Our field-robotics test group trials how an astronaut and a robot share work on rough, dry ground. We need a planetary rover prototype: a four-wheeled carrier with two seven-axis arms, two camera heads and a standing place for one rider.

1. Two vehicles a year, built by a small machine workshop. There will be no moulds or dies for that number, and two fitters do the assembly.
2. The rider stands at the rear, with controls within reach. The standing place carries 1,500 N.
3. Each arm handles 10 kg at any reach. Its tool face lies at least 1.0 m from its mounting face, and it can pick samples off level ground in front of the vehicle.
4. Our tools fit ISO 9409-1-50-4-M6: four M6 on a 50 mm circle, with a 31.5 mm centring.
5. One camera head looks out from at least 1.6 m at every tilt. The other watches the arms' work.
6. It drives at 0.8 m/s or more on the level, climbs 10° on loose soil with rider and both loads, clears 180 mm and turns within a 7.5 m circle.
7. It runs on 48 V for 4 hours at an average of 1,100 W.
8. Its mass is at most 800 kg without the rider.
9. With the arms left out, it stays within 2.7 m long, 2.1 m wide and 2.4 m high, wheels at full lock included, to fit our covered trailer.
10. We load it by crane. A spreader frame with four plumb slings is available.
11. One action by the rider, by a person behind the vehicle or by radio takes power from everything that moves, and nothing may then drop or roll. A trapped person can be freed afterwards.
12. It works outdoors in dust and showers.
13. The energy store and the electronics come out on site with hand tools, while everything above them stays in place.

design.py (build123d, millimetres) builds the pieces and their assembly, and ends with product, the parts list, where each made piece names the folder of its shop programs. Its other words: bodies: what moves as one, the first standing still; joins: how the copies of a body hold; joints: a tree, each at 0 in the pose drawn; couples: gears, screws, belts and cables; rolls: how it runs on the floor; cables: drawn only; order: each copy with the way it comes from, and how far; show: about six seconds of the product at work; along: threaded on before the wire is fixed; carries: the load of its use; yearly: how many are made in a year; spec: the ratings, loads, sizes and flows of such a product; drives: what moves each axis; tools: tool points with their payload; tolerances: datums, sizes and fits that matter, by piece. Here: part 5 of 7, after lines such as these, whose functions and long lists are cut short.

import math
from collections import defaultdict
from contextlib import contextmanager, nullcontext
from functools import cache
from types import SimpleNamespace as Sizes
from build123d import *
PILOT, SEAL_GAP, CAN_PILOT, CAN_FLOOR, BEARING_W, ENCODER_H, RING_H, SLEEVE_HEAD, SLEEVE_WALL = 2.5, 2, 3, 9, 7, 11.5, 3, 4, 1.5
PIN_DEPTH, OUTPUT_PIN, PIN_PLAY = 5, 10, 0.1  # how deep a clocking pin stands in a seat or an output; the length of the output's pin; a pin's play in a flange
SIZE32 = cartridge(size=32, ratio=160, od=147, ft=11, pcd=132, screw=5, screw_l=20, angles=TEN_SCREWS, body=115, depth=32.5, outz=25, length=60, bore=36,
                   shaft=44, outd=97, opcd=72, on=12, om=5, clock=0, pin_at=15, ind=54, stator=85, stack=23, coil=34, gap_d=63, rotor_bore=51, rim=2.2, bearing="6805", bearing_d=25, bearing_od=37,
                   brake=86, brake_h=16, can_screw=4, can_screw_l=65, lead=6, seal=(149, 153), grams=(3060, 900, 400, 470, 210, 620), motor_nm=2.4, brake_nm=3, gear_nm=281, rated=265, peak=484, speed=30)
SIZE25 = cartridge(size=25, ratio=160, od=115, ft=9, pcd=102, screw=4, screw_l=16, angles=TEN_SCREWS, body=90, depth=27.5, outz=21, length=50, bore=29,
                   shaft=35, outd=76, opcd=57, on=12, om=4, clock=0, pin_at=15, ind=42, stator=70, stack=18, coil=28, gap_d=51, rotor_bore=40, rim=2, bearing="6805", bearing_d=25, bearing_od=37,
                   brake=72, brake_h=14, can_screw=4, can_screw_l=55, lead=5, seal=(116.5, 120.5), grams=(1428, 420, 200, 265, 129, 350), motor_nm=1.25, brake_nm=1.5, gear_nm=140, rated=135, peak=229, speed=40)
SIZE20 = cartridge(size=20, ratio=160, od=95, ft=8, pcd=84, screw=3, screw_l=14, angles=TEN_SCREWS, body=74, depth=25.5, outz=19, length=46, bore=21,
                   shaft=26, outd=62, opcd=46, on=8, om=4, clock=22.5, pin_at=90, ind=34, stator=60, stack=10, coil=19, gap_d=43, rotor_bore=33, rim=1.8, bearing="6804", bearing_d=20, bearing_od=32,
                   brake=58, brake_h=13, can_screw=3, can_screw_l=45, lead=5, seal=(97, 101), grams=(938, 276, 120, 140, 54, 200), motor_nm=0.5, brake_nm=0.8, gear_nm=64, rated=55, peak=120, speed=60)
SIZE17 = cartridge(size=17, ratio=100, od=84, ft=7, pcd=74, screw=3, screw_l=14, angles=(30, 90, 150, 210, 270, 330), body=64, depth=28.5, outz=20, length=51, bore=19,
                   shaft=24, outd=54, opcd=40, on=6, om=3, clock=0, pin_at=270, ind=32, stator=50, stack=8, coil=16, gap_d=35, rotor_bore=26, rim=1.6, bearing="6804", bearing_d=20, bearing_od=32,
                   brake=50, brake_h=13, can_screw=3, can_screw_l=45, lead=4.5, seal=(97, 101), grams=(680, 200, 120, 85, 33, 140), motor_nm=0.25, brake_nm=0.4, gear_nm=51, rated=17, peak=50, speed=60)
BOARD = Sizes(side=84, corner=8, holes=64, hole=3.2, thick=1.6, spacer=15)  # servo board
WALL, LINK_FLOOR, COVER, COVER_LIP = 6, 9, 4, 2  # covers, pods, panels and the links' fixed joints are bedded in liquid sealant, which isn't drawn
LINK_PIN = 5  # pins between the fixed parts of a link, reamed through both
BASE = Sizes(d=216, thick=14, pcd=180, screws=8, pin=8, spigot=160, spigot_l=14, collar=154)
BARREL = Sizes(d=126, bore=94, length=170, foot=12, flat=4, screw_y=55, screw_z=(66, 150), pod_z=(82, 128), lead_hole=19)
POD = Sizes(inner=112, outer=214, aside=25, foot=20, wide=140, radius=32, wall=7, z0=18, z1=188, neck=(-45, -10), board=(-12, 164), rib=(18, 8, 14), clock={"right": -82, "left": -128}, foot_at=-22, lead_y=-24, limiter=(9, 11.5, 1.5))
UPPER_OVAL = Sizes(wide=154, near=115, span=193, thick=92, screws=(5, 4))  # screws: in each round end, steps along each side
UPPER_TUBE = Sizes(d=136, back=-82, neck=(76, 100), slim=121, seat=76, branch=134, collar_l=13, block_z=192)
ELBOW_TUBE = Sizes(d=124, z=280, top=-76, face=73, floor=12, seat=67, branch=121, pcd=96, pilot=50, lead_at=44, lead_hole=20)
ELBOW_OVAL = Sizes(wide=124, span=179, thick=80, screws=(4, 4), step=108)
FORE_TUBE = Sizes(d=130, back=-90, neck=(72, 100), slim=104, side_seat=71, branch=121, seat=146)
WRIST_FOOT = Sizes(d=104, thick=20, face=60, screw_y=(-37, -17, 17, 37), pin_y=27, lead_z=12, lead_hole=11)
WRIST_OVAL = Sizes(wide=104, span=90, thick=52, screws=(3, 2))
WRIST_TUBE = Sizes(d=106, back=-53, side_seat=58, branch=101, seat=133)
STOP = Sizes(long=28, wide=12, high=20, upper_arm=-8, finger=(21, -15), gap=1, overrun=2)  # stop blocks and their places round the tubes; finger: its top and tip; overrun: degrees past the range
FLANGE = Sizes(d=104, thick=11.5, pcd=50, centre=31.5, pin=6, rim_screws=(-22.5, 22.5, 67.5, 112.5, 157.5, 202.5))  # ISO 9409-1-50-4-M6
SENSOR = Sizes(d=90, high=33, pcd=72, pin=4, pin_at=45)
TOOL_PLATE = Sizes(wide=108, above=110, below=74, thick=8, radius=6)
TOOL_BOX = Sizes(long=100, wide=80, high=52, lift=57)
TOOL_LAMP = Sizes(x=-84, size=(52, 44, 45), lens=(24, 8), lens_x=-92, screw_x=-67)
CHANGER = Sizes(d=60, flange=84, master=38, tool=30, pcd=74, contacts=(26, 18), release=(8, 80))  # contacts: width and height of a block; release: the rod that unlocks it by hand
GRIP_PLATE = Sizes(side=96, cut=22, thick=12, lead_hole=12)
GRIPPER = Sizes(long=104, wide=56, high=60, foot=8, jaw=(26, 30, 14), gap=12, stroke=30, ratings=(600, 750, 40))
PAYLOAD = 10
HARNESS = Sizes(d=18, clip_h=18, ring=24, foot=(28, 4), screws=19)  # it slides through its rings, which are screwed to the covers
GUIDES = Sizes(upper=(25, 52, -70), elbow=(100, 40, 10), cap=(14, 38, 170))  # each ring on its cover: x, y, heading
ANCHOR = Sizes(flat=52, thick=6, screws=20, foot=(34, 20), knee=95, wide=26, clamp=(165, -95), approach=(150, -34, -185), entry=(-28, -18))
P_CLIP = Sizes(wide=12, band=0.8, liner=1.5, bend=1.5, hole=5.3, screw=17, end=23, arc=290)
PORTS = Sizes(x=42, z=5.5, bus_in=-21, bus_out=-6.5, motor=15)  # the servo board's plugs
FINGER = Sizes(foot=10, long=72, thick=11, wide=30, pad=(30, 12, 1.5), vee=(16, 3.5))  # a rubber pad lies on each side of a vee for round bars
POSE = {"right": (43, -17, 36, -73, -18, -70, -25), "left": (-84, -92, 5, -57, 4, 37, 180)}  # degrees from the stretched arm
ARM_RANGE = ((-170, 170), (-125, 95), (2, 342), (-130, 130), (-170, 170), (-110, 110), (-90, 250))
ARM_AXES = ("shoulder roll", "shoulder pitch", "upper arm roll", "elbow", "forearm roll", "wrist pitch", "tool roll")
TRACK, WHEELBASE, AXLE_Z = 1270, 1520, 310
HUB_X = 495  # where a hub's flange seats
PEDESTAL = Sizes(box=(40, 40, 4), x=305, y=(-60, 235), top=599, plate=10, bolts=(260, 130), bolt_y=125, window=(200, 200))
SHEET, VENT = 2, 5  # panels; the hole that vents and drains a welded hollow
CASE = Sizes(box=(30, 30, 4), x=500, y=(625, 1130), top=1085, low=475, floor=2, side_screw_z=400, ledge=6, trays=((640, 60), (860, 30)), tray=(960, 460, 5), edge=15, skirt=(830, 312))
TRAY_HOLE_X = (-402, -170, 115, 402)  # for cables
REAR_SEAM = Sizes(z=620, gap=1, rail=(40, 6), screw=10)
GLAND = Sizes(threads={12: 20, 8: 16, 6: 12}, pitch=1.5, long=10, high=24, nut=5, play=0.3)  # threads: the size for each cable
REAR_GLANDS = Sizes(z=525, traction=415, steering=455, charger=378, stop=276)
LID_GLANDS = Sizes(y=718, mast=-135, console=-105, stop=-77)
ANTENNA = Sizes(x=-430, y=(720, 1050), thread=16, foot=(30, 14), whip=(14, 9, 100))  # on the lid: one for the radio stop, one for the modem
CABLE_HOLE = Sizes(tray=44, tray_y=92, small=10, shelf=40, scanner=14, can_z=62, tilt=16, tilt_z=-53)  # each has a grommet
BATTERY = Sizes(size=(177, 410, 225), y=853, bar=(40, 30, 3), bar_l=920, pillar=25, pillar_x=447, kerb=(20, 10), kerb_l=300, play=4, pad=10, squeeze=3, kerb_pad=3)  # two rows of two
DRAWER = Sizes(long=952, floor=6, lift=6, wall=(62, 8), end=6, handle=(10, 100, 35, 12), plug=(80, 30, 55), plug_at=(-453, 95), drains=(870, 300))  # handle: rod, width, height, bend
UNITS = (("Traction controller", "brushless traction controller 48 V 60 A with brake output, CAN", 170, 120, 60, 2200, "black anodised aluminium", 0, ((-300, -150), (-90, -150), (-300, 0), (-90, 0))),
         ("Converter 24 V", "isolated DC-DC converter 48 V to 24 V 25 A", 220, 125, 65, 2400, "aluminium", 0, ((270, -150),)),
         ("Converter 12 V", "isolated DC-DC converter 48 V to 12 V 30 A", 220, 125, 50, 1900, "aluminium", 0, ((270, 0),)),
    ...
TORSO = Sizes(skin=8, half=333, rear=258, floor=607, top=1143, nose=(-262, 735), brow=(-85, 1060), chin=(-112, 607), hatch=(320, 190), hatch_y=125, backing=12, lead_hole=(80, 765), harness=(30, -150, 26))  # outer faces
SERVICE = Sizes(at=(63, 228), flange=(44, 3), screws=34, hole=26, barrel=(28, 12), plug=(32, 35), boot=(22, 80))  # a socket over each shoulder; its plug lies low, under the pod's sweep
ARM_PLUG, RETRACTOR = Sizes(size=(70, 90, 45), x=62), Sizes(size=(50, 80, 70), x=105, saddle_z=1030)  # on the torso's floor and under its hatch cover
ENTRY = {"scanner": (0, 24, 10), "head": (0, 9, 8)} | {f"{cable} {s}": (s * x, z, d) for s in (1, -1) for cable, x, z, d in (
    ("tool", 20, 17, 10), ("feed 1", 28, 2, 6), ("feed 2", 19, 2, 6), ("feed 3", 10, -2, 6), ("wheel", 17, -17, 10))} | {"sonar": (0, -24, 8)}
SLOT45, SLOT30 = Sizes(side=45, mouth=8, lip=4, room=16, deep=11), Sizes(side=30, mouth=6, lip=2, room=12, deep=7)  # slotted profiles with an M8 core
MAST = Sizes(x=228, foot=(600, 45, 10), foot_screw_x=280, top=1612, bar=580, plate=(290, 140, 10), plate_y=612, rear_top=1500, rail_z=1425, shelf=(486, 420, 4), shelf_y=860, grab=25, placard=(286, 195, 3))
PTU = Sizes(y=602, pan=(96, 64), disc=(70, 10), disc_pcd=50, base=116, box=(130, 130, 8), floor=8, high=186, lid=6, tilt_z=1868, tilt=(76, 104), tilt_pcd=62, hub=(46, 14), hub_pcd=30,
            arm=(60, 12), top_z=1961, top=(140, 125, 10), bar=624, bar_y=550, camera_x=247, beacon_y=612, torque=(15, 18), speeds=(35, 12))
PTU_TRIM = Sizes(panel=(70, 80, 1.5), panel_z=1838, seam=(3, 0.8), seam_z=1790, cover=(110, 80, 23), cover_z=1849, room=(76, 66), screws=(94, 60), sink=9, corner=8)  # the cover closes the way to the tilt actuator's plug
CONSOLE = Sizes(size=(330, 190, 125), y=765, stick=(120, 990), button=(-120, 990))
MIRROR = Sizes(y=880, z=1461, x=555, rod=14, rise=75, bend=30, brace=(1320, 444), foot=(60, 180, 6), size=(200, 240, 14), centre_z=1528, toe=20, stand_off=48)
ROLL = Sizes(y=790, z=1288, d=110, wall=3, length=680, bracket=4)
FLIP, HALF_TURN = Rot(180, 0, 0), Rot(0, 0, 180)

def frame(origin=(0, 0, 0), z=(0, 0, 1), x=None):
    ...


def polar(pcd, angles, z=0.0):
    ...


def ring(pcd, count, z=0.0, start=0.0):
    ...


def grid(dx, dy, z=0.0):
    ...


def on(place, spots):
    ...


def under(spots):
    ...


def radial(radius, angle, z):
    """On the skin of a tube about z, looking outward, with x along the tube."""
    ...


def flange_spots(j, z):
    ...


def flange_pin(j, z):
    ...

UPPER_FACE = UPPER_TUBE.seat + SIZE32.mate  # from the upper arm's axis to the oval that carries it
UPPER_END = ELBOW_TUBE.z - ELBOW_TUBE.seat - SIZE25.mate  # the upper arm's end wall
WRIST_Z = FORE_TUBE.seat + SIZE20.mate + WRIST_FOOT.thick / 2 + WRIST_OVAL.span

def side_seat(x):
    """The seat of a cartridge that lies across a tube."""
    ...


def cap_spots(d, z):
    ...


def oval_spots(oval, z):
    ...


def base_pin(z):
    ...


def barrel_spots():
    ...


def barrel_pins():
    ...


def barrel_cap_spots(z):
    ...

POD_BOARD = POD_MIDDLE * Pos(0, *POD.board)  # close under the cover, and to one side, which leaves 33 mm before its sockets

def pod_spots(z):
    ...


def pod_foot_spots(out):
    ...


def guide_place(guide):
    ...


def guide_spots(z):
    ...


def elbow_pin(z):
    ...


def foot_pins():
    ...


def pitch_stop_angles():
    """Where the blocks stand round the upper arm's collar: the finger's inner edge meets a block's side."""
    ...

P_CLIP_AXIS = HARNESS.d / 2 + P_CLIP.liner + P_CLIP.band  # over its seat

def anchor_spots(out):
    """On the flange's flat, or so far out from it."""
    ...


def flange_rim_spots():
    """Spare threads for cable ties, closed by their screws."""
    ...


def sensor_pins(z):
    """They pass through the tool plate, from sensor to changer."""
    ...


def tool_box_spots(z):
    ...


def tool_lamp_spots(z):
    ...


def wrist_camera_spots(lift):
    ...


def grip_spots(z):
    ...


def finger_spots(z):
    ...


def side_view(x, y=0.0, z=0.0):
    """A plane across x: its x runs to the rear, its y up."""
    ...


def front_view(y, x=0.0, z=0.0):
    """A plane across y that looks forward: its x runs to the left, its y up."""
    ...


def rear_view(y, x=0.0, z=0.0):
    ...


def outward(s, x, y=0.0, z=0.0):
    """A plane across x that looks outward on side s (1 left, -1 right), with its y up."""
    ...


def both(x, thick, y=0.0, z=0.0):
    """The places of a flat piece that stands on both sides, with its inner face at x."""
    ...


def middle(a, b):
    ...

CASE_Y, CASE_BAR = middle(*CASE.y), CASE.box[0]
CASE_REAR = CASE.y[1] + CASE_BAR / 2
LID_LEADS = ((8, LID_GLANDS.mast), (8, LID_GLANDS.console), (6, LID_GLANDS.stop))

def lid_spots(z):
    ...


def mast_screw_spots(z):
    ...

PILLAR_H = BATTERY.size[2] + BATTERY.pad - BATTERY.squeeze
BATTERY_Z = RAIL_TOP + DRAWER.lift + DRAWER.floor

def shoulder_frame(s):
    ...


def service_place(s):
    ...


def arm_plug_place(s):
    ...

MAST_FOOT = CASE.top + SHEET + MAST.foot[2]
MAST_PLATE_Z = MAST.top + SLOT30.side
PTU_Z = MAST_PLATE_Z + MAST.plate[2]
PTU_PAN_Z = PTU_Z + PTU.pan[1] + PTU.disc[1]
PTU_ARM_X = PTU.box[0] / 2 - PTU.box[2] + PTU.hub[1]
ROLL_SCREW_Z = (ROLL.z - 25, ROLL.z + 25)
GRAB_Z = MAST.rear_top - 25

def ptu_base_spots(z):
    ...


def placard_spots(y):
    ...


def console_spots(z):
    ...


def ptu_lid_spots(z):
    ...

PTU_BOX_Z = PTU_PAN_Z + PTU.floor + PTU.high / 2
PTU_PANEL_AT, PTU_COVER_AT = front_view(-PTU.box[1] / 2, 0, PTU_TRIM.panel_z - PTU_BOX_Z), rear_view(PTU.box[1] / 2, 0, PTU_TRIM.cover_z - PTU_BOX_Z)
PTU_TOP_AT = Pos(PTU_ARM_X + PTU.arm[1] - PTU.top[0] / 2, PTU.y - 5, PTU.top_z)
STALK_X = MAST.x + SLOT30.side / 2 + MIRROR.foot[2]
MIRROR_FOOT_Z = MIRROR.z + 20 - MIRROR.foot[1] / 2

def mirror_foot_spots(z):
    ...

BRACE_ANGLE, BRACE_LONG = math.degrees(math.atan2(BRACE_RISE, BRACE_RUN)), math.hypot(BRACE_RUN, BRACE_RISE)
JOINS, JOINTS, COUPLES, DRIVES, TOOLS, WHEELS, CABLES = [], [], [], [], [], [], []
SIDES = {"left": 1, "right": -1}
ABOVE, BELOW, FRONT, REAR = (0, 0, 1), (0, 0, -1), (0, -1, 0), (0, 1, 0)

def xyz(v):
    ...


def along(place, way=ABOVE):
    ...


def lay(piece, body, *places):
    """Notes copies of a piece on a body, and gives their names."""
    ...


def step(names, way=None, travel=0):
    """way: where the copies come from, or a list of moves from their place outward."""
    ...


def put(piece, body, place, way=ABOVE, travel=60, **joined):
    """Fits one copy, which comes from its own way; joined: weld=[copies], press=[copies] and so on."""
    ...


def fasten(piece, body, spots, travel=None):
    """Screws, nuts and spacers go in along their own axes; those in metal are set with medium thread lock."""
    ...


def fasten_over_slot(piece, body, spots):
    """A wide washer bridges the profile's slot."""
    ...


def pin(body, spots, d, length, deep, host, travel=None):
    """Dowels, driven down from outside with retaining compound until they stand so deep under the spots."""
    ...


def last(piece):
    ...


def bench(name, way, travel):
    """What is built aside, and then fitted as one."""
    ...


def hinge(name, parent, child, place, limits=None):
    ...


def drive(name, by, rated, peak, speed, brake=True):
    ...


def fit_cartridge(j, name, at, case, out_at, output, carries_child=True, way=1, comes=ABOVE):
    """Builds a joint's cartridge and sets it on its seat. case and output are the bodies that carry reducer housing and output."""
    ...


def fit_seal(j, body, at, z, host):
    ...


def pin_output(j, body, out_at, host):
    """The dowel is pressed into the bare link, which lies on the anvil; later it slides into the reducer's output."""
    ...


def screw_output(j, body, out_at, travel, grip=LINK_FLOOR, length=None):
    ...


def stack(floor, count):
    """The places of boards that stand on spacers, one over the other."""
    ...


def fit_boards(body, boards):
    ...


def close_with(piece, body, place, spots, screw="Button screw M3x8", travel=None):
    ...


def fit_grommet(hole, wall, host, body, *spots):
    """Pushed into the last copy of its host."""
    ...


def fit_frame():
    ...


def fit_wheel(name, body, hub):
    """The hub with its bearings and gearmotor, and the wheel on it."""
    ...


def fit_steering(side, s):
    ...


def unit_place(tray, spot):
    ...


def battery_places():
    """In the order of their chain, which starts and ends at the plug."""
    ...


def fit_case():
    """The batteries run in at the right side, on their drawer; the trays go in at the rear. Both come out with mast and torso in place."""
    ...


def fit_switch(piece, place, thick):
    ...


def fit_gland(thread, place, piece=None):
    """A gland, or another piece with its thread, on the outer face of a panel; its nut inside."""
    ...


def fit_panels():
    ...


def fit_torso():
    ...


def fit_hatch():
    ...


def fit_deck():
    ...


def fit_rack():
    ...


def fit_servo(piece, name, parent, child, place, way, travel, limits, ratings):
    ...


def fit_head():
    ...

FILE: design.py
# ---------------------------------------------------------------- mast and rider's place
def fit_mast():
    f, post_out, lid = "frame", MAST.x + SLOT45.side / 2, Pos(0, CASE_Y, CASE.top)
    with bench("case lid", ABOVE, 30):
        put("Case lid", f, lid)
        for d, x in LID_LEADS:
            fit_gland(GLAND.threads[d], Pos(x, LID_GLANDS.y, CASE.top + SHEET))
        for y in ANTENNA.y:
            fit_gland(ANTENNA.thread, Pos(ANTENNA.x, y, CASE.top + SHEET), "Antenna")
    fasten("Button screw M4x8", f, on(lid, lid_spots(SHEET)))
    with bench("mast", ABOVE, 30):
        for y, piece, top in zip(CASE.y, ("Front mast post", "Rear mast post"), (MAST.top, MAST.rear_top)):
            with bench(f"{piece.lower()}s", REAR, 30):
                put("Mast foot", f, Pos(0, y, CASE.top + SHEET))
                for s in (1, -1):
                    put(piece, f, Pos(s * MAST.x, y, middle(MAST_FOOT, top)))
                fasten("Button screw M8x25", f, under([Pos(s * MAST.x, y, CASE.top + SHEET + 5) for s in (1, -1)]))
            if top == MAST.top:
                for s in (1, -1):
                    put("Mast side rail", f, front_view(CASE_Y, s * MAST.x, MAST.rail_z), BELOW)
        fasten_over_slot("Cap screw M8x65", f, [view(y + way * SLOT45.side / 2, s * MAST.x, MAST.rail_z) for view, y, way in zip((front_view, rear_view), CASE.y, (-1, 1)) for s in (1, -1)])
        put("Grab bar", f, side_view(0, CASE.y[1], GRAB_Z), (1, 0, 0))
        fasten_over_slot("Cap screw M8x60", f, [outward(s, post_out, CASE.y[1], GRAB_Z) for s in (1, -1)])
        with bench("foil roll", REAR, 190):
            roll = put("Foil roll", f, side_view(0, ROLL.y, ROLL.z))
            for s in (1, -1):
                put("Roll end", f, outward(s, ROLL.length / 2, ROLL.y, ROLL.z), weld=[roll])
                put("Roll bracket", f, both(post_out, ROLL.bracket, ROLL.y, ROLL.z)[s < 0], (-1, 0, 0), weld=[roll])
        fasten("Cap screw M6x35", f, [outward(s, post_out + ROLL.bracket, CASE.y[0], z) for s in (1, -1) for z in ROLL_SCREW_Z])
        shelf = MAST.rail_z + SLOT30.side / 2
        with bench("console", ABOVE, 60):
            put("Console shelf", f, Pos(0, MAST.shelf_y, shelf))
            fit_grommet(CABLE_HOLE.shelf, MAST.shelf[2] - 1, "Console shelf", f, Pos(0, CONSOLE.y, shelf) * FLIP)
            put("Console", f, Pos(0, CONSOLE.y, shelf + MAST.shelf[2]))
            fasten("Button screw M5x12", f, under(on(Pos(0, CONSOLE.y), console_spots(shelf))))
            for piece, spot in (("Joystick", CONSOLE.stick), ("Stop button", CONSOLE.button)):
                fit_switch(piece, Pos(*spot, shelf), MAST.shelf[2])
        fasten("Cap screw M5x30", f, on(Pos(0, MAST.shelf_y), grid(2 * MAST.x, 340, shelf + MAST.shelf[2])))
    fasten("Cap screw M8x60", f, mast_screw_spots(MAST_FOOT))
    nuts = under(mast_screw_spots(CASE.top - CASE_BAR))
    for pair, out in ((nuts[:2], -60), (nuts[2:], 60)):
        step(lay("Lock nut M8", f, *pair), [[0, 0, -23], [0, out, 0]])
    put("Mast bar", f, side_view(0, CASE.y[0], MAST.top + SLOT30.side / 2), REAR)
    fasten_over_slot("Cap screw M8x50", f, [Pos(s * MAST.x, CASE.y[0], MAST_PLATE_Z) for s in (1, -1)])
    plate = Pos(0, MAST.plate_y, MAST_PLATE_Z)
    close_with("Mast plate", f, plate, [Pos(s * 120, CASE.y[0] - MAST.plate_y, MAST.plate[2]) for s in (1, -1)], "Cap screw M6x35")
    put("Placard", f, plate * front_view(-MAST.plate[1] / 2, 0, MAST.plate[2] / 2 + 8 - MAST.placard[1] / 2))
    fasten("Button screw M4x10", f, on(plate, placard_spots(-MAST.plate[1] / 2 - MAST.placard[2])))
    for side, s in SIDES.items():
        foot, turn = outward(s, STALK_X - MIRROR.foot[2], MIRROR.y, MIRROR_FOOT_Z), Rot(0, 0, 90 - 90 * s)
        with bench(f"{side} mirror stalk", (s, 0, 0), 20):
            plate = put("Mirror foot", f, foot)
            stalk = put("Mirror stalk", f, Pos(s * STALK_X, MIRROR.y, MIRROR.z) * turn, (1, 0, 0), weld=[plate])
            put("Mirror brace", f, Pos(s * STALK_X, MIRROR.y, MIRROR.brace[0]) * turn * Rot(0, 90 - BRACE_ANGLE, 0), (1, 0, 0), weld=[plate, stalk])
        fasten("Cap screw M5x30", f, on(foot, mirror_foot_spots(MIRROR.foot[2])))
        head = Pos(s * MIRROR.x, MIRROR.y, MIRROR.centre_z) * Rot(0, 0, s * MIRROR.toe)
        mirror = lay("Mirror", f, head) + lay("Mirror frame", f, head) + lay("Mirror glass", f, head)
        step(mirror, ABOVE, 40)
        JOINS.append([mirror[0], stalk, "glue"])


def fit_mast_head():
    pan, tilt = Pos(0, PTU.y, PTU_PAN_Z - PTU.disc[1]), side_view(PTU.box[0] / 2 - PTU.box[2], PTU.y, PTU.tilt_z)
    fit_servo("Mast pan actuator", "mast pan", "frame", "mast neck", pan, ABOVE, 20, 170, (*PTU.torque, PTU.speeds[0]))
    fasten("Cap screw M6x16", "frame", on(Pos(0, PTU.y), ptu_base_spots(PTU_Z + 8)))
    floor, box = Pos(0, PTU.y, PTU_PAN_Z), Pos(0, PTU.y, PTU_BOX_Z)
    with bench("tilt housing", ABOVE, 20):
        plate = put("Tilt housing floor", "mast neck", floor)
        put("Tilt housing", "mast neck", box, weld=[plate])
    fasten("Cap screw M5x16", "mast neck", on(floor, ring(PTU.disc_pcd, 4, PTU.floor, 45)))
    fit_servo("Mast tilt actuator", "mast tilt", "mast neck", "camera bar", tilt, [[-PTU.hub[1] - 2, 0, 0], [0, 0, 120]], 0, 60, (*PTU.torque, PTU.speeds[1]))
    fasten("Cap screw M4x14", "mast neck", on(tilt, ring(PTU.tilt_pcd, 4, PTU.box[2] - 4.5, 45)))
    fit_grommet(CABLE_HOLE.tilt, PTU.box[2], "Tilt housing", "mast neck", box * rear_view(PTU.box[1] / 2, 0, CABLE_HOLE.tilt_z))
    close_with("Tilt housing cover", "mast neck", box * PTU_COVER_AT, grid(*PTU_TRIM.screws, PTU_TRIM.cover[2] - PTU_TRIM.sink), "Cap screw M4x20")
    close_with("Tilt housing lid", "mast neck", box * Pos(0, 0, PTU.high / 2), ptu_lid_spots(PTU.lid), "Button screw M4x12")
    arm, top = side_view(PTU_ARM_X, PTU.y, PTU.tilt_z), PTU.top_z + PTU.top[2]
    with bench("camera bar", (1, 0, 0), 200):
        plate = put("Tilt bracket top", "camera bar", PTU_TOP_AT)
        put("Tilt bracket arm", "camera bar", arm, (0, -1, 0), weld=[plate])
        put("Camera bar", "camera bar", side_view(0, PTU.bar_y, top + SLOT30.side / 2), REAR)
        fasten("Cap screw M6x35", "camera bar", under([Pos(s * 40, PTU.bar_y, PTU.top_z) for s in (1, -1)]))
        beacon = Pos(0, PTU.beacon_y, top)
        step(lay("Beacon", "camera bar", beacon) + lay("Beacon lens", "camera bar", beacon * Pos(0, 0, 52)), ABOVE, 20)
        fasten("Button screw M6x20", "camera bar", under([Pos(0, PTU.beacon_y, PTU.top_z)]))
        for s in (1, -1):
            camera = Pos(s * PTU.camera_x, PTU.bar_y, top + SLOT30.side)
            step(lay("Mast camera", "camera bar", camera) + lay("Mast camera lens", "camera bar", camera * front_view(-31, 0, 21)), ABOVE, 20)
            fasten("Cap screw M3x30", "camera bar", under(on(camera, [Pos(k * 13, 0, SLOT30.deep - SLOT30.side) for k in (-1, 1)])), 40)
    fasten("Cap screw M5x20", "camera bar", on(arm, ring(PTU.hub_pcd, 4, PTU.arm[1], 45)))


# ---------------------------------------------------------------- arms
LINKS = ("shoulder", "upper arm", "elbow", "forearm", "wrist yoke", "wrist", "hand")


def arm_frames(side):
    """The base's frame and that of each link, and the places of the links' main pieces."""
    q, f = POSE[side], [shoulder_frame(SIDES[side])]
    offsets = (Pos(), Pos(BARREL.flat - UPPER_FACE, 0, UPPER_OVAL.near + UPPER_OVAL.span), Pos(), Pos(0, 0, ELBOW_TUBE.z + ELBOW_OVAL.span), Pos(), Pos(0, 0, WRIST_Z), Pos())
    for k, offset in enumerate(offsets):
        f.append(f[-1] * offset * (Rot(q[k], 0, 0) if k % 2 else Rot(0, 0, q[k])))
    a = Sizes(f=f, barrel=f[1] * Pos(0, 0, SIZE32.mate), elbow=f[3] * frame((0, 0, ELBOW_TUBE.z), (1, 0, 0), (0, 0, -1)), foot=f[5] * Pos(0, 0, FORE_TUBE.seat + SIZE20.mate), flange=f[7] * Pos(0, 0, WRIST_TUBE.seat + SIZE17.mate))
    a.pod = a.barrel * Rot(0, 0, POD.clock[side])
    a.ovals = (f[1] * Pos(0, 0, UPPER_OVAL.near) * side_seat(BARREL.flat), f[3] * Pos(0, 0, ELBOW_TUBE.z) * side_seat(ELBOW_TUBE.face), a.foot * Pos(0, 0, WRIST_FOOT.thick / 2) * side_seat(WRIST_FOOT.face))
    a.seats = (f[0], f[2] * side_seat(UPPER_TUBE.seat), a.elbow * side_seat(ELBOW_TUBE.seat), f[4] * side_seat(FORE_TUBE.side_seat), f[4] * Pos(0, 0, FORE_TUBE.seat) * HALF_TURN,
               f[6] * side_seat(WRIST_TUBE.side_seat), f[6] * Pos(0, 0, WRIST_TUBE.seat) * HALF_TURN)
    a.outputs = (f[1], a.ovals[0] * Pos(UPPER_OVAL.span, 0, -SIZE32.mate), f[2] * Pos(0, 0, UPPER_END + SIZE25.mate) * FLIP, a.ovals[1] * Pos(ELBOW_OVAL.span, 0, -SEAL_GAP), f[5] * Pos(0, 0, FORE_TUBE.seat),
                 a.ovals[2] * Pos(WRIST_OVAL.span, 0, -SEAL_GAP), f[7] * Pos(0, 0, WRIST_TUBE.seat))
    a.boards = [a.pod * POD_BOARD * Rot(0, 0, 90), *stack(a.ovals[0] * Pos(UPPER_OVAL.span / 2, 0, LINK_FLOOR), 1), *stack(a.ovals[1] * Pos(0, 0, LINK_FLOOR), 3),
                *stack(a.ovals[1] * Pos(ELBOW_OVAL.span, 0, SIZE25.skirt + LINK_FLOOR) * HALF_TURN, 2)]
    a.plate = a.flange * Pos(0, 0, FLANGE.thick + SENSOR.high)
    a.gripper = a.plate * Pos(0, 0, TOOL_PLATE.thick + CHANGER.master + CHANGER.tool + GRIP_PLATE.thick)
    return a


ARMS = {side: arm_frames(side) for side in SIDES}
ARM_CARTRIDGES = (SIZE32, SIZE32, SIZE25, SIZE25, SIZE20, SIZE20, SIZE17)
GUIDED = {(side, cover): f"{side.title()} {cover.lower()}" for side, cover in (("left", "Upper oval cover"), ("left", "Elbow oval cover"), ("right", "Elbow cap"))}  # the covers that are tapped for a guide ring

def fit_arm(side):
    a, body = ARMS[side], ["frame"] + [f"{side} {link}" for link in LINKS]
    f = a.f

    def joint(k, host):
        """The cartridge of axis k + 1, on the piece that has its seat."""
        j, name, in_parent = ARM_CARTRIDGES[k], f"{side} {ARM_AXES[k]}", k in (0, 4, 6)
        case, output = (body[k], body[k + 1]) if in_parent else (body[k + 1], body[k])
        hinge(name, body[k], body[k + 1], f[k + 1] * side_seat(0) if k % 2 else a.outputs[k] if in_parent else f[k + 1], [end - POSE[side][k] for end in ARM_RANGE[k]])
        fit_cartridge(j, name, a.seats[k], case, a.outputs[k], output, in_parent, -1 if k == 2 else 1)
        pin(case, on(a.seats[k], flange_pin(j, 0)), j.pin, j.pin_l, PIN_DEPTH, host)
        fasten(f"Cap screw M{j.screw}x{j.screw_l}", case, on(a.seats[k], flange_spots(j, j.ft)))
        fit_seal(j, case, a.seats[k], j.skirt if in_parent or k == 1 else 0, host)

    def tee(piece, link, place, seat):
        tube = put(f"{piece} tube", link, place)
        return tube, put(f"{piece} branch", link, seat, weld=[tube])

    base = put("Arm base", "frame", f[0], ABOVE, 25)
    pin("frame", on(f[0], base_pin(0)), BASE.pin, 20, TORSO.skin - 1, base)
    fasten("Cap screw M8x25", "frame", on(f[0], ring(BASE.pcd, BASE.screws, BASE.thick - 6, 22.5)))
    joint(0, base)
    with bench(f"{side} shoulder barrel", along(a.barrel), 20):
        pin_output(SIZE32, body[1], a.outputs[0], put(f"{side.title()} shoulder barrel", body[1], a.barrel))
    screw_output(SIZE32, body[1], a.outputs[0], 185)
    close_with("Barrel cap", body[1], a.barrel * Pos(0, 0, BARREL.length), barrel_cap_spots(COVER))
    put("Shoulder pod", body[1], a.pod, (1, 0, 0), 40)
    fasten("Pod sleeve", body[1], on(a.pod, pod_foot_spots(0)), 90)
    fasten("Cap screw M6x35", body[1], on(a.pod, pod_foot_spots(POD.foot + POD.limiter[2])), 90)
    close_with("Servo board", body[1], a.boards[0], grid(BOARD.holes, BOARD.holes, BOARD.thick), "Tapping screw 2.9x9.5", 40)
    close_with("Pod cover", body[1], a.pod * Pos(0, 0, POD.z1), pod_spots(COVER), "Tapping screw 2.9x13")
    with bench(f"{side} shoulder case", along(a.ovals[0]), 80):
        oval = put("Upper oval case", body[1], a.ovals[0])
        put("Stop finger", body[1], a.ovals[0] * front_view(STOP.high / 2, UPPER_OVAL.span + UPPER_OVAL.wide / 2), (1, 0, 0), weld=[oval])
        pin_output(SIZE32, body[1], a.outputs[1], oval)
    pin(body[1], on(a.barrel, barrel_pins()), LINK_PIN, 16, 8, oval, 105)
    fasten("Cap screw M8x20", body[1], [a.barrel * spot * Pos(0, 0, LINK_FLOOR) for spot in barrel_spots()])
    with bench(f"{side} upper arm", along(a.ovals[0], BELOW), 40):
        _, branch = tee("Elbow", body[3], a.elbow, a.seats[2])
        joint(2, branch)
        with bench(f"{side} upper arm tube", along(f[2], BELOW), 40):
            tube, branch = tee("Upper arm", body[2], f[2], a.seats[1])
            put("Stop block", body[2], f[2] * radial(UPPER_TUBE.slim / 2, STOP.upper_arm, UPPER_TUBE.block_z), weld=[tube])
            for angle in pitch_stop_angles():
                put("Stop block", body[2], a.seats[1] * radial(BASE.collar / 2, angle, SIZE32.skirt - STOP.gap - STOP.wide / 2) * Rot(0, 0, 90), weld=[branch])
            pin_output(SIZE25, body[2], a.outputs[2], tube)
        screw_output(SIZE25, body[2], a.outputs[2], 290)
        joint(1, branch)
        close_with("Upper arm cap", body[2], f[2] * Pos(0, 0, UPPER_TUBE.back) * FLIP, cap_spots(UPPER_TUBE.d, COVER))
    screw_output(SIZE32, body[1], a.outputs[1], 105)
    fit_boards(body[1], a.boards[1:2])
    with bench(f"{side} elbow case", along(a.ovals[1]), 30):
        oval = put("Elbow oval case", body[3], a.ovals[1])
        put("Stop block", body[3], a.ovals[1] * frame((-ELBOW_OVAL.wide / 2, 0, STOP.long / 2 + 1), (-1, 0, 0), (0, 0, 1)), weld=[oval])
        pin_output(SIZE25, body[3], a.outputs[3], oval)
    pin(body[3], on(a.ovals[1], elbow_pin(0)), LINK_PIN, 16, 8, oval, 100)
    fasten("Cap screw M6x20", body[3], on(a.ovals[1], ring(ELBOW_TUBE.pcd, 6, LINK_FLOOR, 30)), 100)
    with bench(f"{side} forearm", along(a.ovals[1], BELOW), 45):
        tube, branch = tee("Forearm", body[4], f[4], a.seats[3])
        joint(3, branch)
        joint(4, tube)
    screw_output(SIZE25, body[3], a.outputs[3], 75)
    fit_boards(body[3], a.boards[2:5])
    fit_boards(body[3], a.boards[5:])
    with bench(f"{side} wrist", along(f[5]), 20):
        oval = put("Wrist oval case", body[5], a.ovals[2])
        pin_output(SIZE20, body[5], a.outputs[5], oval)
        with bench(f"{side} wrist foot", along(a.foot, (-1, 0, 0)), 60):
            pin_output(SIZE20, body[5], a.outputs[4], put("Wrist foot", body[5], a.foot))
        pin(body[5], on(a.foot, foot_pins()), LINK_PIN, 30, 10, oval, 70)
        fasten("Cap screw M6x35", body[5], on(a.ovals[2], [Pos(0, y, SIZE20.skirt + LINK_FLOOR) for y in WRIST_FOOT.screw_y]))
    screw_output(SIZE20, body[5], a.outputs[4], 30, WRIST_FOOT.thick - 4.5, 20)
    with bench(f"{side} wrist tube", along(a.ovals[2], BELOW), 40):
        tube, branch = tee("Wrist", body[6], f[6], a.seats[5])
        joint(5, branch)
        joint(6, tube)
        close_with("Wrist cap", body[6], f[6] * Pos(0, 0, WRIST_TUBE.back) * FLIP, cap_spots(WRIST_TUBE.d, COVER))
    screw_output(SIZE20, body[5], a.outputs[5], 45)
    close_with("Forearm cap", body[4], f[4] * Pos(0, 0, FORE_TUBE.back) * FLIP, cap_spots(FORE_TUBE.d, COVER))
    close_with(GUIDED.get((side, "Elbow cap"), "Elbow cap"), body[3], a.elbow * Pos(0, 0, ELBOW_TUBE.top) * FLIP, cap_spots(ELBOW_TUBE.d, COVER))
    for piece, oval, link, place in zip(("Upper", "Elbow", "Wrist"), (UPPER_OVAL, ELBOW_OVAL, WRIST_OVAL), body[1::2], a.ovals):
        cover = f"{piece} oval cover"
        close_with(GUIDED.get((side, cover), cover), link, place * Pos(0, 0, oval.thick), oval_spots(oval, COVER))
    with bench(f"{side} tool flange", along(a.flange), 20):
        flange = put("Tool flange", body[7], a.flange)
        pin_output(SIZE17, body[7], a.outputs[6], flange)
        put("Flange dowel", body[7], a.flange * polar(FLANGE.pcd, [90], FLANGE.thick - 6)[0], ABOVE, 15, press=[flange])
        fasten("Button screw M3x8", body[7], on(a.flange, flange_rim_spots()))
    screw_output(SIZE17, body[7], a.outputs[6], 20, FLANGE.thick - 3.5, 10)
    fit_tool(side, a, body[7])


def fit_tool(side, a, hand):
    sensor, top = a.flange * Pos(0, 0, FLANGE.thick), a.plate * Pos(0, 0, TOOL_PLATE.thick)
    close_with("Force sensor", hand, sensor, ring(FLANGE.pcd, 4, SENSOR.high - 21.5, 45), "Cap screw M6x20")
    with bench(f"{side} tool plate", along(a.plate), 130):
        pin(hand, on(a.plate, sensor_pins(0)), SENSOR.pin, 20, 6, put("Tool plate", hand, a.plate))
        put("Sensor amplifier", hand, a.plate, BELOW)
        step(lay("Wrist lamp", hand, a.plate) + lay("Wrist lamp lens", hand, a.plate * Pos(TOOL_LAMP.lens_x, 0)), along(a.plate, BELOW), 60)
        fasten("Cap screw M5x16", hand, on(a.plate, tool_box_spots(TOOL_PLATE.thick) + tool_lamp_spots(TOOL_PLATE.thick)))
        put("Wrist camera", hand, a.plate, (1, 0, 0))
        fasten("Button screw M4x10", hand, on(a.plate, wrist_camera_spots(4)))
    with bench(f"{side} harness anchor", along(a.plate, FRONT), 30):
        clip = a.plate * frame((ANCHOR.clamp[0], -ANCHOR.flat, ANCHOR.clamp[1]), (0, 1, 0), (1, 0, 0))
        put("Harness anchor", hand, a.plate * front_view(-ANCHOR.flat))
        step(lay("Harness clamp", hand, clip) + lay("Harness clamp liner", hand, clip), along(clip), 20)
        fasten("Button screw M5x8", hand, [clip * Pos(P_CLIP.screw, 0, 2 * P_CLIP.band)])
    fasten("Cap screw M4x16", hand, on(a.flange, anchor_spots(ANCHOR.thick)))
    close_with("Tool changer", hand, top, ring(SENSOR.pcd, 4, 6), "Cap screw M5x25")
    with bench(f"{side} gripper", along(a.plate), 25):
        put("Tool changer tool side", hand, top * Pos(0, 0, CHANGER.master))
        put("Gripper plate", hand, a.gripper * Pos(0, 0, -GRIP_PLATE.thick))
        jaws = {f"{side} jaw": a.gripper, f"{side} counter jaw": a.gripper * Rot(0, 0, 180)}
        unit = lay("Gripper", hand, a.gripper) + [lay("Gripper jaw", jaw, place)[0] for jaw, place in jaws.items()]
        step(unit[:2], along(a.plate), 20)
        step(unit[2:], along(a.plate, FRONT), 100)
        fasten("Cap screw M5x30", hand, on(a.gripper, grip_spots(GRIPPER.foot)))
        for jaw, place in jaws.items():
            root = place * Pos(0, 0, GRIPPER.high + GRIPPER.jaw[2])
            close_with("Finger", jaw, root, finger_spots(FINGER.foot), "Cap screw M4x16")
            for below_tip in (0, FINGER.pad[1] + FINGER.vee[0]):
                put("Finger pad", jaw, root * rear_view(GRIPPER.gap / 2, 0, FINGER.long - FINGER.pad[1] / 2 - below_tip), BELOW, 5, glue=[last("Finger")])
            JOINTS.append({"name": jaw, "type": "slide", "on": hand, "moves": jaw, "at": xyz((place * Pos(0, 0, GRIPPER.high)).position), "axis": xyz(along(place, REAR)), "range": [-GRIPPER.gap / 2, GRIPPER.stroke - GRIPPER.gap / 2]})
    COUPLES.append({"follows": f"{side} counter jaw", "drive": f"{side} jaw", "ratio": 1, "between": [unit[2], unit[1]], "unit": True})
    drive(f"{side} jaw", unit[:2], *GRIPPER.ratings)
    TOOLS.append({"on": last("Finger"), "at": xyz((a.gripper * Pos(0, 0, GRIPPER.high + GRIPPER.jaw[2] + FINGER.long / 2)).position), "payload_kg": PAYLOAD})


fit_frame()
for side, s in SIDES.items():
    fit_wheel(f"{side} front wheel", "frame", outward(s, HUB_X, 0, AXLE_Z))
    fit_steering(side, s)
fit_mast()
fit_case()
fit_panels()
fit_rack()
fit_torso()
fit_head()
for side in SIDES:
    fit_arm(side)
fit_hatch()
fit_deck()
fit_mast_head()
CLIPS = (("left shoulder", ARMS["left"].ovals[0] * Pos(0, 0, UPPER_OVAL.thick) * guide_place(GUIDES.upper)),
         ("left elbow", ARMS["left"].ovals[1] * Pos(0, 0, ELBOW_OVAL.thick) * guide_place(GUIDES.elbow)),
         ("right elbow", ARMS["right"].elbow * Pos(0, 0, ELBOW_TUBE.top) * FLIP * guide_place(GUIDES.cap)))
for link, place in CLIPS:
    close_with("Harness clip", link, place, guide_spots(HARNESS.foot[1]), "Button screw M4x8")


# ================================================================ cables
def spot_on(body, place, x=0.0, y=0.0, z=0.0):
    return body, (place * Pos(x, y, z)).position


def on_bodies(points):
    """A point is (x, y, z) on the frame, or (body, point)."""
    return [(p[0], Vector(p[1])) if isinstance(p[0], str) else ("frame", Vector(p)) for p in points]


def lead(d, finish, *corners):
    """A cable that is laid straight from corner to corner, with round bends."""
    bodies, points = zip(*on_bodies(corners))
    runs = [b - a for a, b in zip(points, points[1:])]
    wants = [0] + [3.5 * d * math.tan(math.radians(a.get_angle(b) / 2)) for a, b in zip(runs, runs[1:])] + [0]
    shares = [min(1, run.length / (a + b + 1e-9)) for run, a, b in zip(runs, wants, wants[1:])]
    cuts = [0] + [want * min(a, b) for want, a, b in zip(wants[1:], shares, shares[1:])] + [0]
    through = []
    for k, run in enumerate(runs):
        way = run.normalized()
        ends = [(bodies[k], points[k] + way * cuts[k]), (bodies[k + 1], points[k + 1] - way * cuts[k + 1])]
        through += [[body, xyz(point), xyz(way)] for body, point in ends[:1 if run.length - cuts[k] - cuts[k + 1] < 1 and 0 < k < len(runs) - 1 else 2]]
    CABLES.append({"d": d, "finish": finish, "through": through})


def loop(d, finish, *corners):
    """A cable that hangs free, in a fair curve through its points."""
    bodies, points = zip(*on_bodies(corners))
    runs = [(b - a).normalized() for a, b in zip(points, points[1:])]
    ways = [(a + b).normalized() for a, b in zip(runs[:1] + runs, runs + runs[-1:])]
    CABLES.append({"d": d, "finish": finish, "through": [[body, xyz(point), xyz(way)] for body, point, way in zip(bodies, points, ways)]})


PLUS, MINUS, POWER, SIGNAL, MOTOR_LEAD, SPIRAL = "red rubber", "black rubber", "black rubber", "grey plastic", "orange rubber", "#56606c plastic"
BUS_D = 6
TRAY_HOLES = [(x, CASE_Y + CABLE_HOLE.tray_y) for x in TRAY_HOLE_X]
TRAY_SEATS = [iter(xyz(spot.position)[:2] for spot in on(Pos(*hole), ring(29, 12))) for hole in TRAY_HOLES]  # thin cables lie side by side, round a thick one in the middle
LOW_RUN, HIGH_RUN = CASE.trays[1][0] - 55, CASE.top - 45  # the heights at which cables cross the two trays


def terminal(unit, k=0, dx=0.0, dy=0.0):
    """On the lid of the k-th unit of that name."""
    _, _, _, wide, high, _, _, tray, spots = next(row for row in UNITS if row[0] == unit)
    return tuple((unit_place(tray, spots[k]) * Pos(dx, dy + wide / 12, high)).position)


def rise(point, z):
    return [point, (*point[:2], z)]


def fuse(bar, dx):
    """A way of the fuse board."""
    return terminal("Fuse board", 0, dx, {"12 V": 43, "24 V": 0, "switched 24 V": -43}[bar])


def jumper(d, finish, a, b, hole=None, drop=0):
    """From one unit's lid to another's, through the hole of that number in the upper tray if they stand on different ones."""
    za, zb = (HIGH_RUN if p[2] > CASE.trays[1][0] else LOW_RUN - drop for p in (a, b))
    lead(d, finish, *rise(a, za), *([] if hole is None else rise((*next(TRAY_SEATS[hole]), za), zb)), *rise(b, zb)[::-1])


def to_front(point, entry, on_to):
    """From a unit's lid to the cable's place in the front panel's entry, and on through it to y = on_to."""
    x, z, _ = ENTRY[entry]
    return rise(point, LOW_RUN + 15) + [(x, y, TORSO.lead_hole[1] + z) for y in (CASE.y[0] + 25, on_to)]


def to_rear(x, run, gland, out, riser, back, drip):
    """From the height of its run down behind the power tray at x, so far out through its gland, and round a drip loop to the foot of its riser, so far behind the case."""
    z = REAR_GLANDS.z
    inside = [*rise((x, CASE_REAR - 24, run), REAR_SEAM.z + 12), (gland, CASE_REAR - 62, z)]
    return inside + [(gland, CASE_REAR + out, z), (gland + math.copysign(0.7 * drip, gland), CASE_REAR + out, z - drip), (riser, CASE_REAR + back, z - drip)]


def plug(body, board, port, out=24):
    """From a socket's mouth straight out."""
    return [spot_on(body, board, PORTS.x + x, port, PORTS.z) for x in (0, out)]


def motor_tail(j, body, seat, depth=None, y=0.0):
    """A motor's lead leaves the stator through can, brake and encoder; with a depth it turns back into the sleeve."""
    radius, far = j.brake_pcd / 2 - 1, j.lead / 2 + 2.2 - j.sleeve / 2
    start = [spot_on(body, seat, radius, 0, j.floor + 1)]
    return start + [spot_on(body, seat, x, across, j.tail - depth) for x, across in ((radius, 0), (far, y))] if depth else start


def wire_arm(side, s):
    a, b = ARMS[side], ["frame"] + [f"{side} {link}" for link in LINKS]
    f, (upper, elbow, wrist), j = a.f, a.ovals, ARM_CARTRIDGES
    board = [a.boards[k] for k in (0, 1, 2, 5, 3, 6, 4)]  # by axis; in the elbow's case they stand in two stacks that face each other, and each link crosses between them
    hole_z, far, top = middle(*BARREL.pod_z), ELBOW_OVAL.span, SIZE25.skirt + LINK_FLOOR + 9
    foot, floor = a.pod * Rot(0, 0, POD.foot_at), arm_plug_place(s).position.Z + ARM_PLUG.size[2]
    socket = lambda x, y: (s * (ARM_PLUG.x + x), PEDESTAL.bolt_y + y, floor)

    def from_pod(port, y, z):
        x = POD_BOARD.position.X - port
        return [*plug(b[1], board[0], port), *(spot_on(b[1], a.pod, x, across, hole_z + z) for across in (POD_BOARD.position.Y + PORTS.x + 24, POD.lead_y + y)),
                spot_on(b[1], a.pod, BARREL.d / 2 - 4, POD.lead_y + y, hole_z + z), spot_on(b[1], foot, 22, y, hole_z + z)]

    def up_shoulder(angle):
        """Through the first joint's sleeve, and away from the oval case's tip."""
        x, y, _ = polar(10.6, [angle])[0].position
        return [spot_on(b[0], f[0], x, y, -100), spot_on(b[1], f[1], x, y, 33), spot_on(b[1], f[1], x - 13, 1.5 * y, 70)]

    def feed(k, angle):
        """From its fuse on the switched bar to the arm's connector, and from there into the arm."""
        x, y, _ = polar(10.6, [angle])[0].position
        run = to_front(terminal("Power distributor", 0, -45 + 24 * s + 8 * k, 0), f"feed {k} {s}", TORSO.rear - 35)
        lead(BUS_D, POWER, *run, *rise(socket(4 - 12 * k, 18), run[-1][2])[::-1])
        return [*rise(socket(4 - 12 * k, -17), 730), spot_on(b[0], f[0], x, y, -190), *up_shoulder(angle)]

    def to_elbow(y, k):
        """Past the shoulder's boards, through the second and third joints, up into the elbow's case."""
        side_y = 3.5 * k
        return [spot_on(b[1], upper, 0, 2.3 * side_y, -22), spot_on(b[1], upper, 0, 2.3 * side_y, 80), spot_on(b[1], upper, UPPER_OVAL.span + 2.5, side_y, 80), spot_on(b[1], upper, UPPER_OVAL.span + 2.5, side_y, 5),
                spot_on(b[2], a.seats[1], 2.5, -side_y, j[1].tail - 15), spot_on(b[2], f[2], -46, side_y, 85), spot_on(b[2], f[2], 0, side_y, 150), spot_on(b[3], f[3], 0, side_y, ELBOW_TUBE.z + 48),
                *(spot_on(b[3], elbow, ELBOW_TUBE.lead_at - 2, y, z) for z in (-18, 17))]

    # three feeds, each with 48 V and CAN: to axes 1 and 2, to 3 and 4, and to 5, 6 and 7
    lead(BUS_D, POWER, *feed(1, 147), *from_pod(PORTS.bus_in, -3.5, -2)[::-1])
    lead(BUS_D, POWER, *from_pod(PORTS.bus_out, 0, 4)[:5], spot_on(b[1], foot, 32, 0, hole_z + 4), spot_on(b[1], upper, 12, 0, -18), spot_on(b[1], upper, 12, 0, 72),
         spot_on(b[1], board[1], PORTS.x + 24, PORTS.bus_in, 48), *plug(b[1], board[1], PORTS.bus_in)[::-1])
    lead(BUS_D, POWER, *feed(2, 80), *to_elbow(0, -1), spot_on(b[3], elbow, 82, 19, 18), *plug(b[3], board[2], PORTS.bus_in, 40)[::-1])
    lead(BUS_D, POWER, *feed(3, 280), *to_elbow(5, 1), spot_on(b[3], elbow, 86, 30, 19), *plug(b[3], board[4], PORTS.bus_in, 44)[::-1])
    for k in (2, 4, 5):
        lead(BUS_D, POWER, *plug(b[3], board[k], PORTS.bus_out, 20), *plug(b[3], board[k + 1], PORTS.bus_in, 20)[::-1])
    # each motor's lead: phases, brake and both encoder tracks
    lead(j[0].lead, MOTOR_LEAD, *motor_tail(j[0], b[0], f[0], 24), *up_shoulder(213), *from_pod(PORTS.motor, 3.5, -2)[::-1])
    lead(j[1].lead, MOTOR_LEAD, *motor_tail(j[1], b[2], a.seats[1], 19), spot_on(b[1], upper, UPPER_OVAL.span - 3.5, 0, 29.5), *plug(b[1], board[1], PORTS.motor, 20)[::-1])
    lead(j[2].lead, MOTOR_LEAD, *motor_tail(j[2], b[3], a.seats[2]), spot_on(b[3], f[3], 29.5, 0, ELBOW_TUBE.z + 49), *(spot_on(b[3], elbow, ELBOW_TUBE.lead_at - 1, -6, z) for z in (-14, 16)),
         spot_on(b[3], elbow, 76, -18, 17), *plug(b[3], board[2], PORTS.motor, 34)[::-1])
    lead(j[3].lead, MOTOR_LEAD, *motor_tail(j[3], b[4], a.seats[3], 19), spot_on(b[3], elbow, far - 3, 4, top), spot_on(b[3], elbow, 116, 20, top), *plug(b[3], board[3], PORTS.motor, 21)[::-1])

    def down_forearm(x, y):
        return [spot_on(b[4], f[4], -44, y, 50), spot_on(b[4], f[4], -44, y, x), spot_on(b[3], elbow, far + x, y, top)]

    def down_wrist(y):
        return [spot_on(b[5], wrist, WRIST_OVAL.span, y, 42), spot_on(b[5], wrist, 2, y, 42), spot_on(b[5], a.foot, 0, y, WRIST_FOOT.lead_z), spot_on(b[4], f[4], 0, y, 50)]

    lead(j[4].lead, MOTOR_LEAD, *motor_tail(j[4], b[4], a.seats[4]), spot_on(b[4], f[4], -24, 0, 48), spot_on(b[4], f[4], -48, -2, 30), *down_forearm(-2, -2)[1:], spot_on(b[3], elbow, 112, -2, top),
         *plug(b[3], board[4], PORTS.motor)[::-1])
    lead(j[5].lead, MOTOR_LEAD, *motor_tail(j[5], b[6], a.seats[5], 13, -1.5), *down_wrist(-2.5), *down_forearm(3.5, 3), spot_on(b[3], elbow, 113, 12, top), *plug(b[3], board[5], PORTS.motor)[::-1])
    lead(j[6].lead, MOTOR_LEAD, *motor_tail(j[6], b[6], a.seats[6]), *(spot_on(b[6], f[6], x, 0, z) for x, z in ((-20, 34), (-42, 34), (-42, 0))), *down_wrist(2.5), *down_forearm(3, -3.5),
         spot_on(b[3], elbow, 112, -8, top), *plug(b[3], board[6], PORTS.motor)[::-1])
    # The harness outside: switched 24 V for gripper and changer, 24 V for amplifier and lamp, 12 V for the camera, CAN and video.
    # It slides through its grommet and its rings, and draws on a loop of 700 mm that hangs from the retractor's cord. From the clamp on the tool flange a free bow leads to the amplifier.
    x, y, _ = TORSO.harness
    run, saddle = to_front(fuse("switched 24 V", 22 * s), f"tool {s}", TORSO.rear - 35), (s * RETRACTOR.x, TORSO.hatch_y, RETRACTOR.saddle_z)
    lead(10, POWER, *run, *rise(socket(10, 18), run[-1][2])[::-1])
    lead(5, SIGNAL, *(spot_on(b[0], f[0] * service_place(s), z=z) for z in (-SERVICE.barrel[1], -60)), *rise(socket(-14, -34), 850)[::-1])  # the arm's bus, for a service computer
    lead(2, "white plastic", *rise((*saddle[:2], TORSO.top - RETRACTOR.size[2]), saddle[2] + HARNESS.d / 2))
    reserve = [*rise(socket(28, -17), floor + 60), (s * 58, 160, 880), (s * 58, 165, 965), saddle, (s * 156, 85, 965), (s * 160, 82, 820), (s * 166, 50, 705), spot_on(b[0], f[0], s * x, y + 20, -150)]
    box = TOOL_BOX.lift + TOOL_BOX.high / 2
    through = [spot_on(link, clip, k * 14, 0, HARNESS.clip_h) for link, clip in CLIPS if side in link for k in (-1, 1)]
    course = [through.pop(0) if point is None else (b[point[0]], point[1:]) for point in HARNESS_COURSE[side]]
    (clamp_x, clamp_z), clamp_y, (entry_y, entry_z), lid = ANCHOR.clamp, P_CLIP_AXIS - ANCHOR.flat, ANCHOR.entry, box + TOOL_BOX.high / 2
    bow = [(lid + (clamp_x - lid) * math.cos(turn), clamp_y + (entry_y - clamp_y) * (1 - math.cos(turn)), entry_z - (clamp_x - lid) * (1 - math.sin(turn))) for turn in map(math.radians, range(0, 91, 15))]
    tail = [ANCHOR.approach, *((clamp_x, clamp_y, clamp_z + z) for z in (-24, -10, 10)), *bow]
    loop(HARNESS.d, SPIRAL, *reserve, *(spot_on(b[0], f[0], s * x, y, z) for z in (-60, -20, 10)), *course, *(spot_on(b[7], a.plate, *point) for point in tail))
    # from the amplifier to camera, changer, lamp and force sensor; the gripper hangs on the changer's contacts only
    block, face = CHANGER.flange / 2 / math.sqrt(2), TOOL_PLATE.thick + CHANGER.master
    to_block = [(box + 10, 40, -85), (box + 18, 61, -72), (box + 34, 64, -20), (box + 12, 58, 45)] + ([(62, 62, 46)] if s > 0 else [(45, 68, 60), (-20, 84, 48), (-52, 68, 40)])
    lead(4, "blue plastic", *(spot_on(b[7], a.plate, x, y, z - TOOL_BOX.long) for x, y, z in ((box + 58, 0, -20), (box + 58, 0, -48), (box + 14, 25, -48), (box + 14, 25, 0))))
    loop(6, "white plastic", *(spot_on(b[7], a.plate, x, -s * y, z) for x, y, z in to_block), *(spot_on(b[7], a.plate, s * r, -s * r, face - CHANGER.contacts[1] / 2) for r in (block + 14, block)))
    lead(6, "white plastic", *(spot_on(b[7], a.gripper, 0, 0, z) for z in (-GRIP_PLATE.thick, 0)))
    loop(7, POWER, *(spot_on(b[7], a.plate, x, s * y, z) for x, y, z in ((-90, 0, -45), (-94, 8, -72), (-75, 55, -92), (0, 84, -70), (box - 25, 72, -60), (box - 8, 40, -55))))
    lead(4, SIGNAL, *(spot_on(b[7], a.plate, x, s * y, -SENSOR.high / 2) for x, y in ((0, SENSOR.d / 2), (0, 64), (box - 12, 64), (box - 12, TOOL_BOX.wide / 2))))


HARNESS_COURSE = {  # link and point; None where it passes a clip
    "left": ((0, 340, -215, 678), (0, 263, -328, 620), (1, 240, -365, 665), (1, 260, -350, 722), None, None, (1, 400, -250, 734), (1, 486, -287, 675), (2, 560, -282, 655), (3, 655, -215, 700), (3, 677, -118, 825), None, None,
             (3, 806, 4, 864), (3, 832, 48, 932), (4, 812, 95, 1010), (4, 745, 150, 1080), (6, 660, 215, 1112)),
    "right": ((0, -351, -173, 670), (1, -425, -220, 628), (1, -500, -295, 612), (2, -580, -365, 665), (3, -684, -397, 782), None, None, (3, -815, -482, 864), (3, -890, -520, 825), (4, -975, -566, 793), (4, -1033, -565, 824), (4, -1027, -500, 920),
              (4, -1045, -440, 1046), (6, -1126, -426, 1182), (6, -1130, -350, 1275))}


def wire_batteries():
    """Their links stay on the drawer; the plug parts it from the vehicle."""
    run, (hole_x, hole_y) = BATTERY_Z + PILLAR_H + BATTERY.bar[1] + 6, TRAY_HOLES[0]
    poles = [tuple((place * Pos(0, end * (BATTERY.size[1] / 2 - 40), BATTERY.size[2] + 12)).position) for place in battery_places() for end in (1, -1)]
    pin_at = lambda dy: (DRAWER.plug_at[0] + 2.5, BATTERY.y + DRAWER.plug_at[1] + dy, BATTERY_Z + DRAWER.plug[2])
    chain = [pin_at(-10), *poles, pin_at(-26)]
    for a, b in zip(chain[::2], chain[1::2]):
        lead(10, MINUS if b is chain[-1] else PLUS, *rise(a, run), *rise(b, run)[::-1])
    for finish, k, to in ((PLUS, 1, terminal("Main fuse", 0, -35)), (MINUS, -1, terminal("Power distributor", 0, 90))):
        y = hole_y + 7 * k
        lead(10, finish, *rise(pin_at(y - pin_at(0)[1]), 480), *rise((hole_x - 8, y, run - 15), LOW_RUN - 20), *rise(to, LOW_RUN - 20)[::-1])
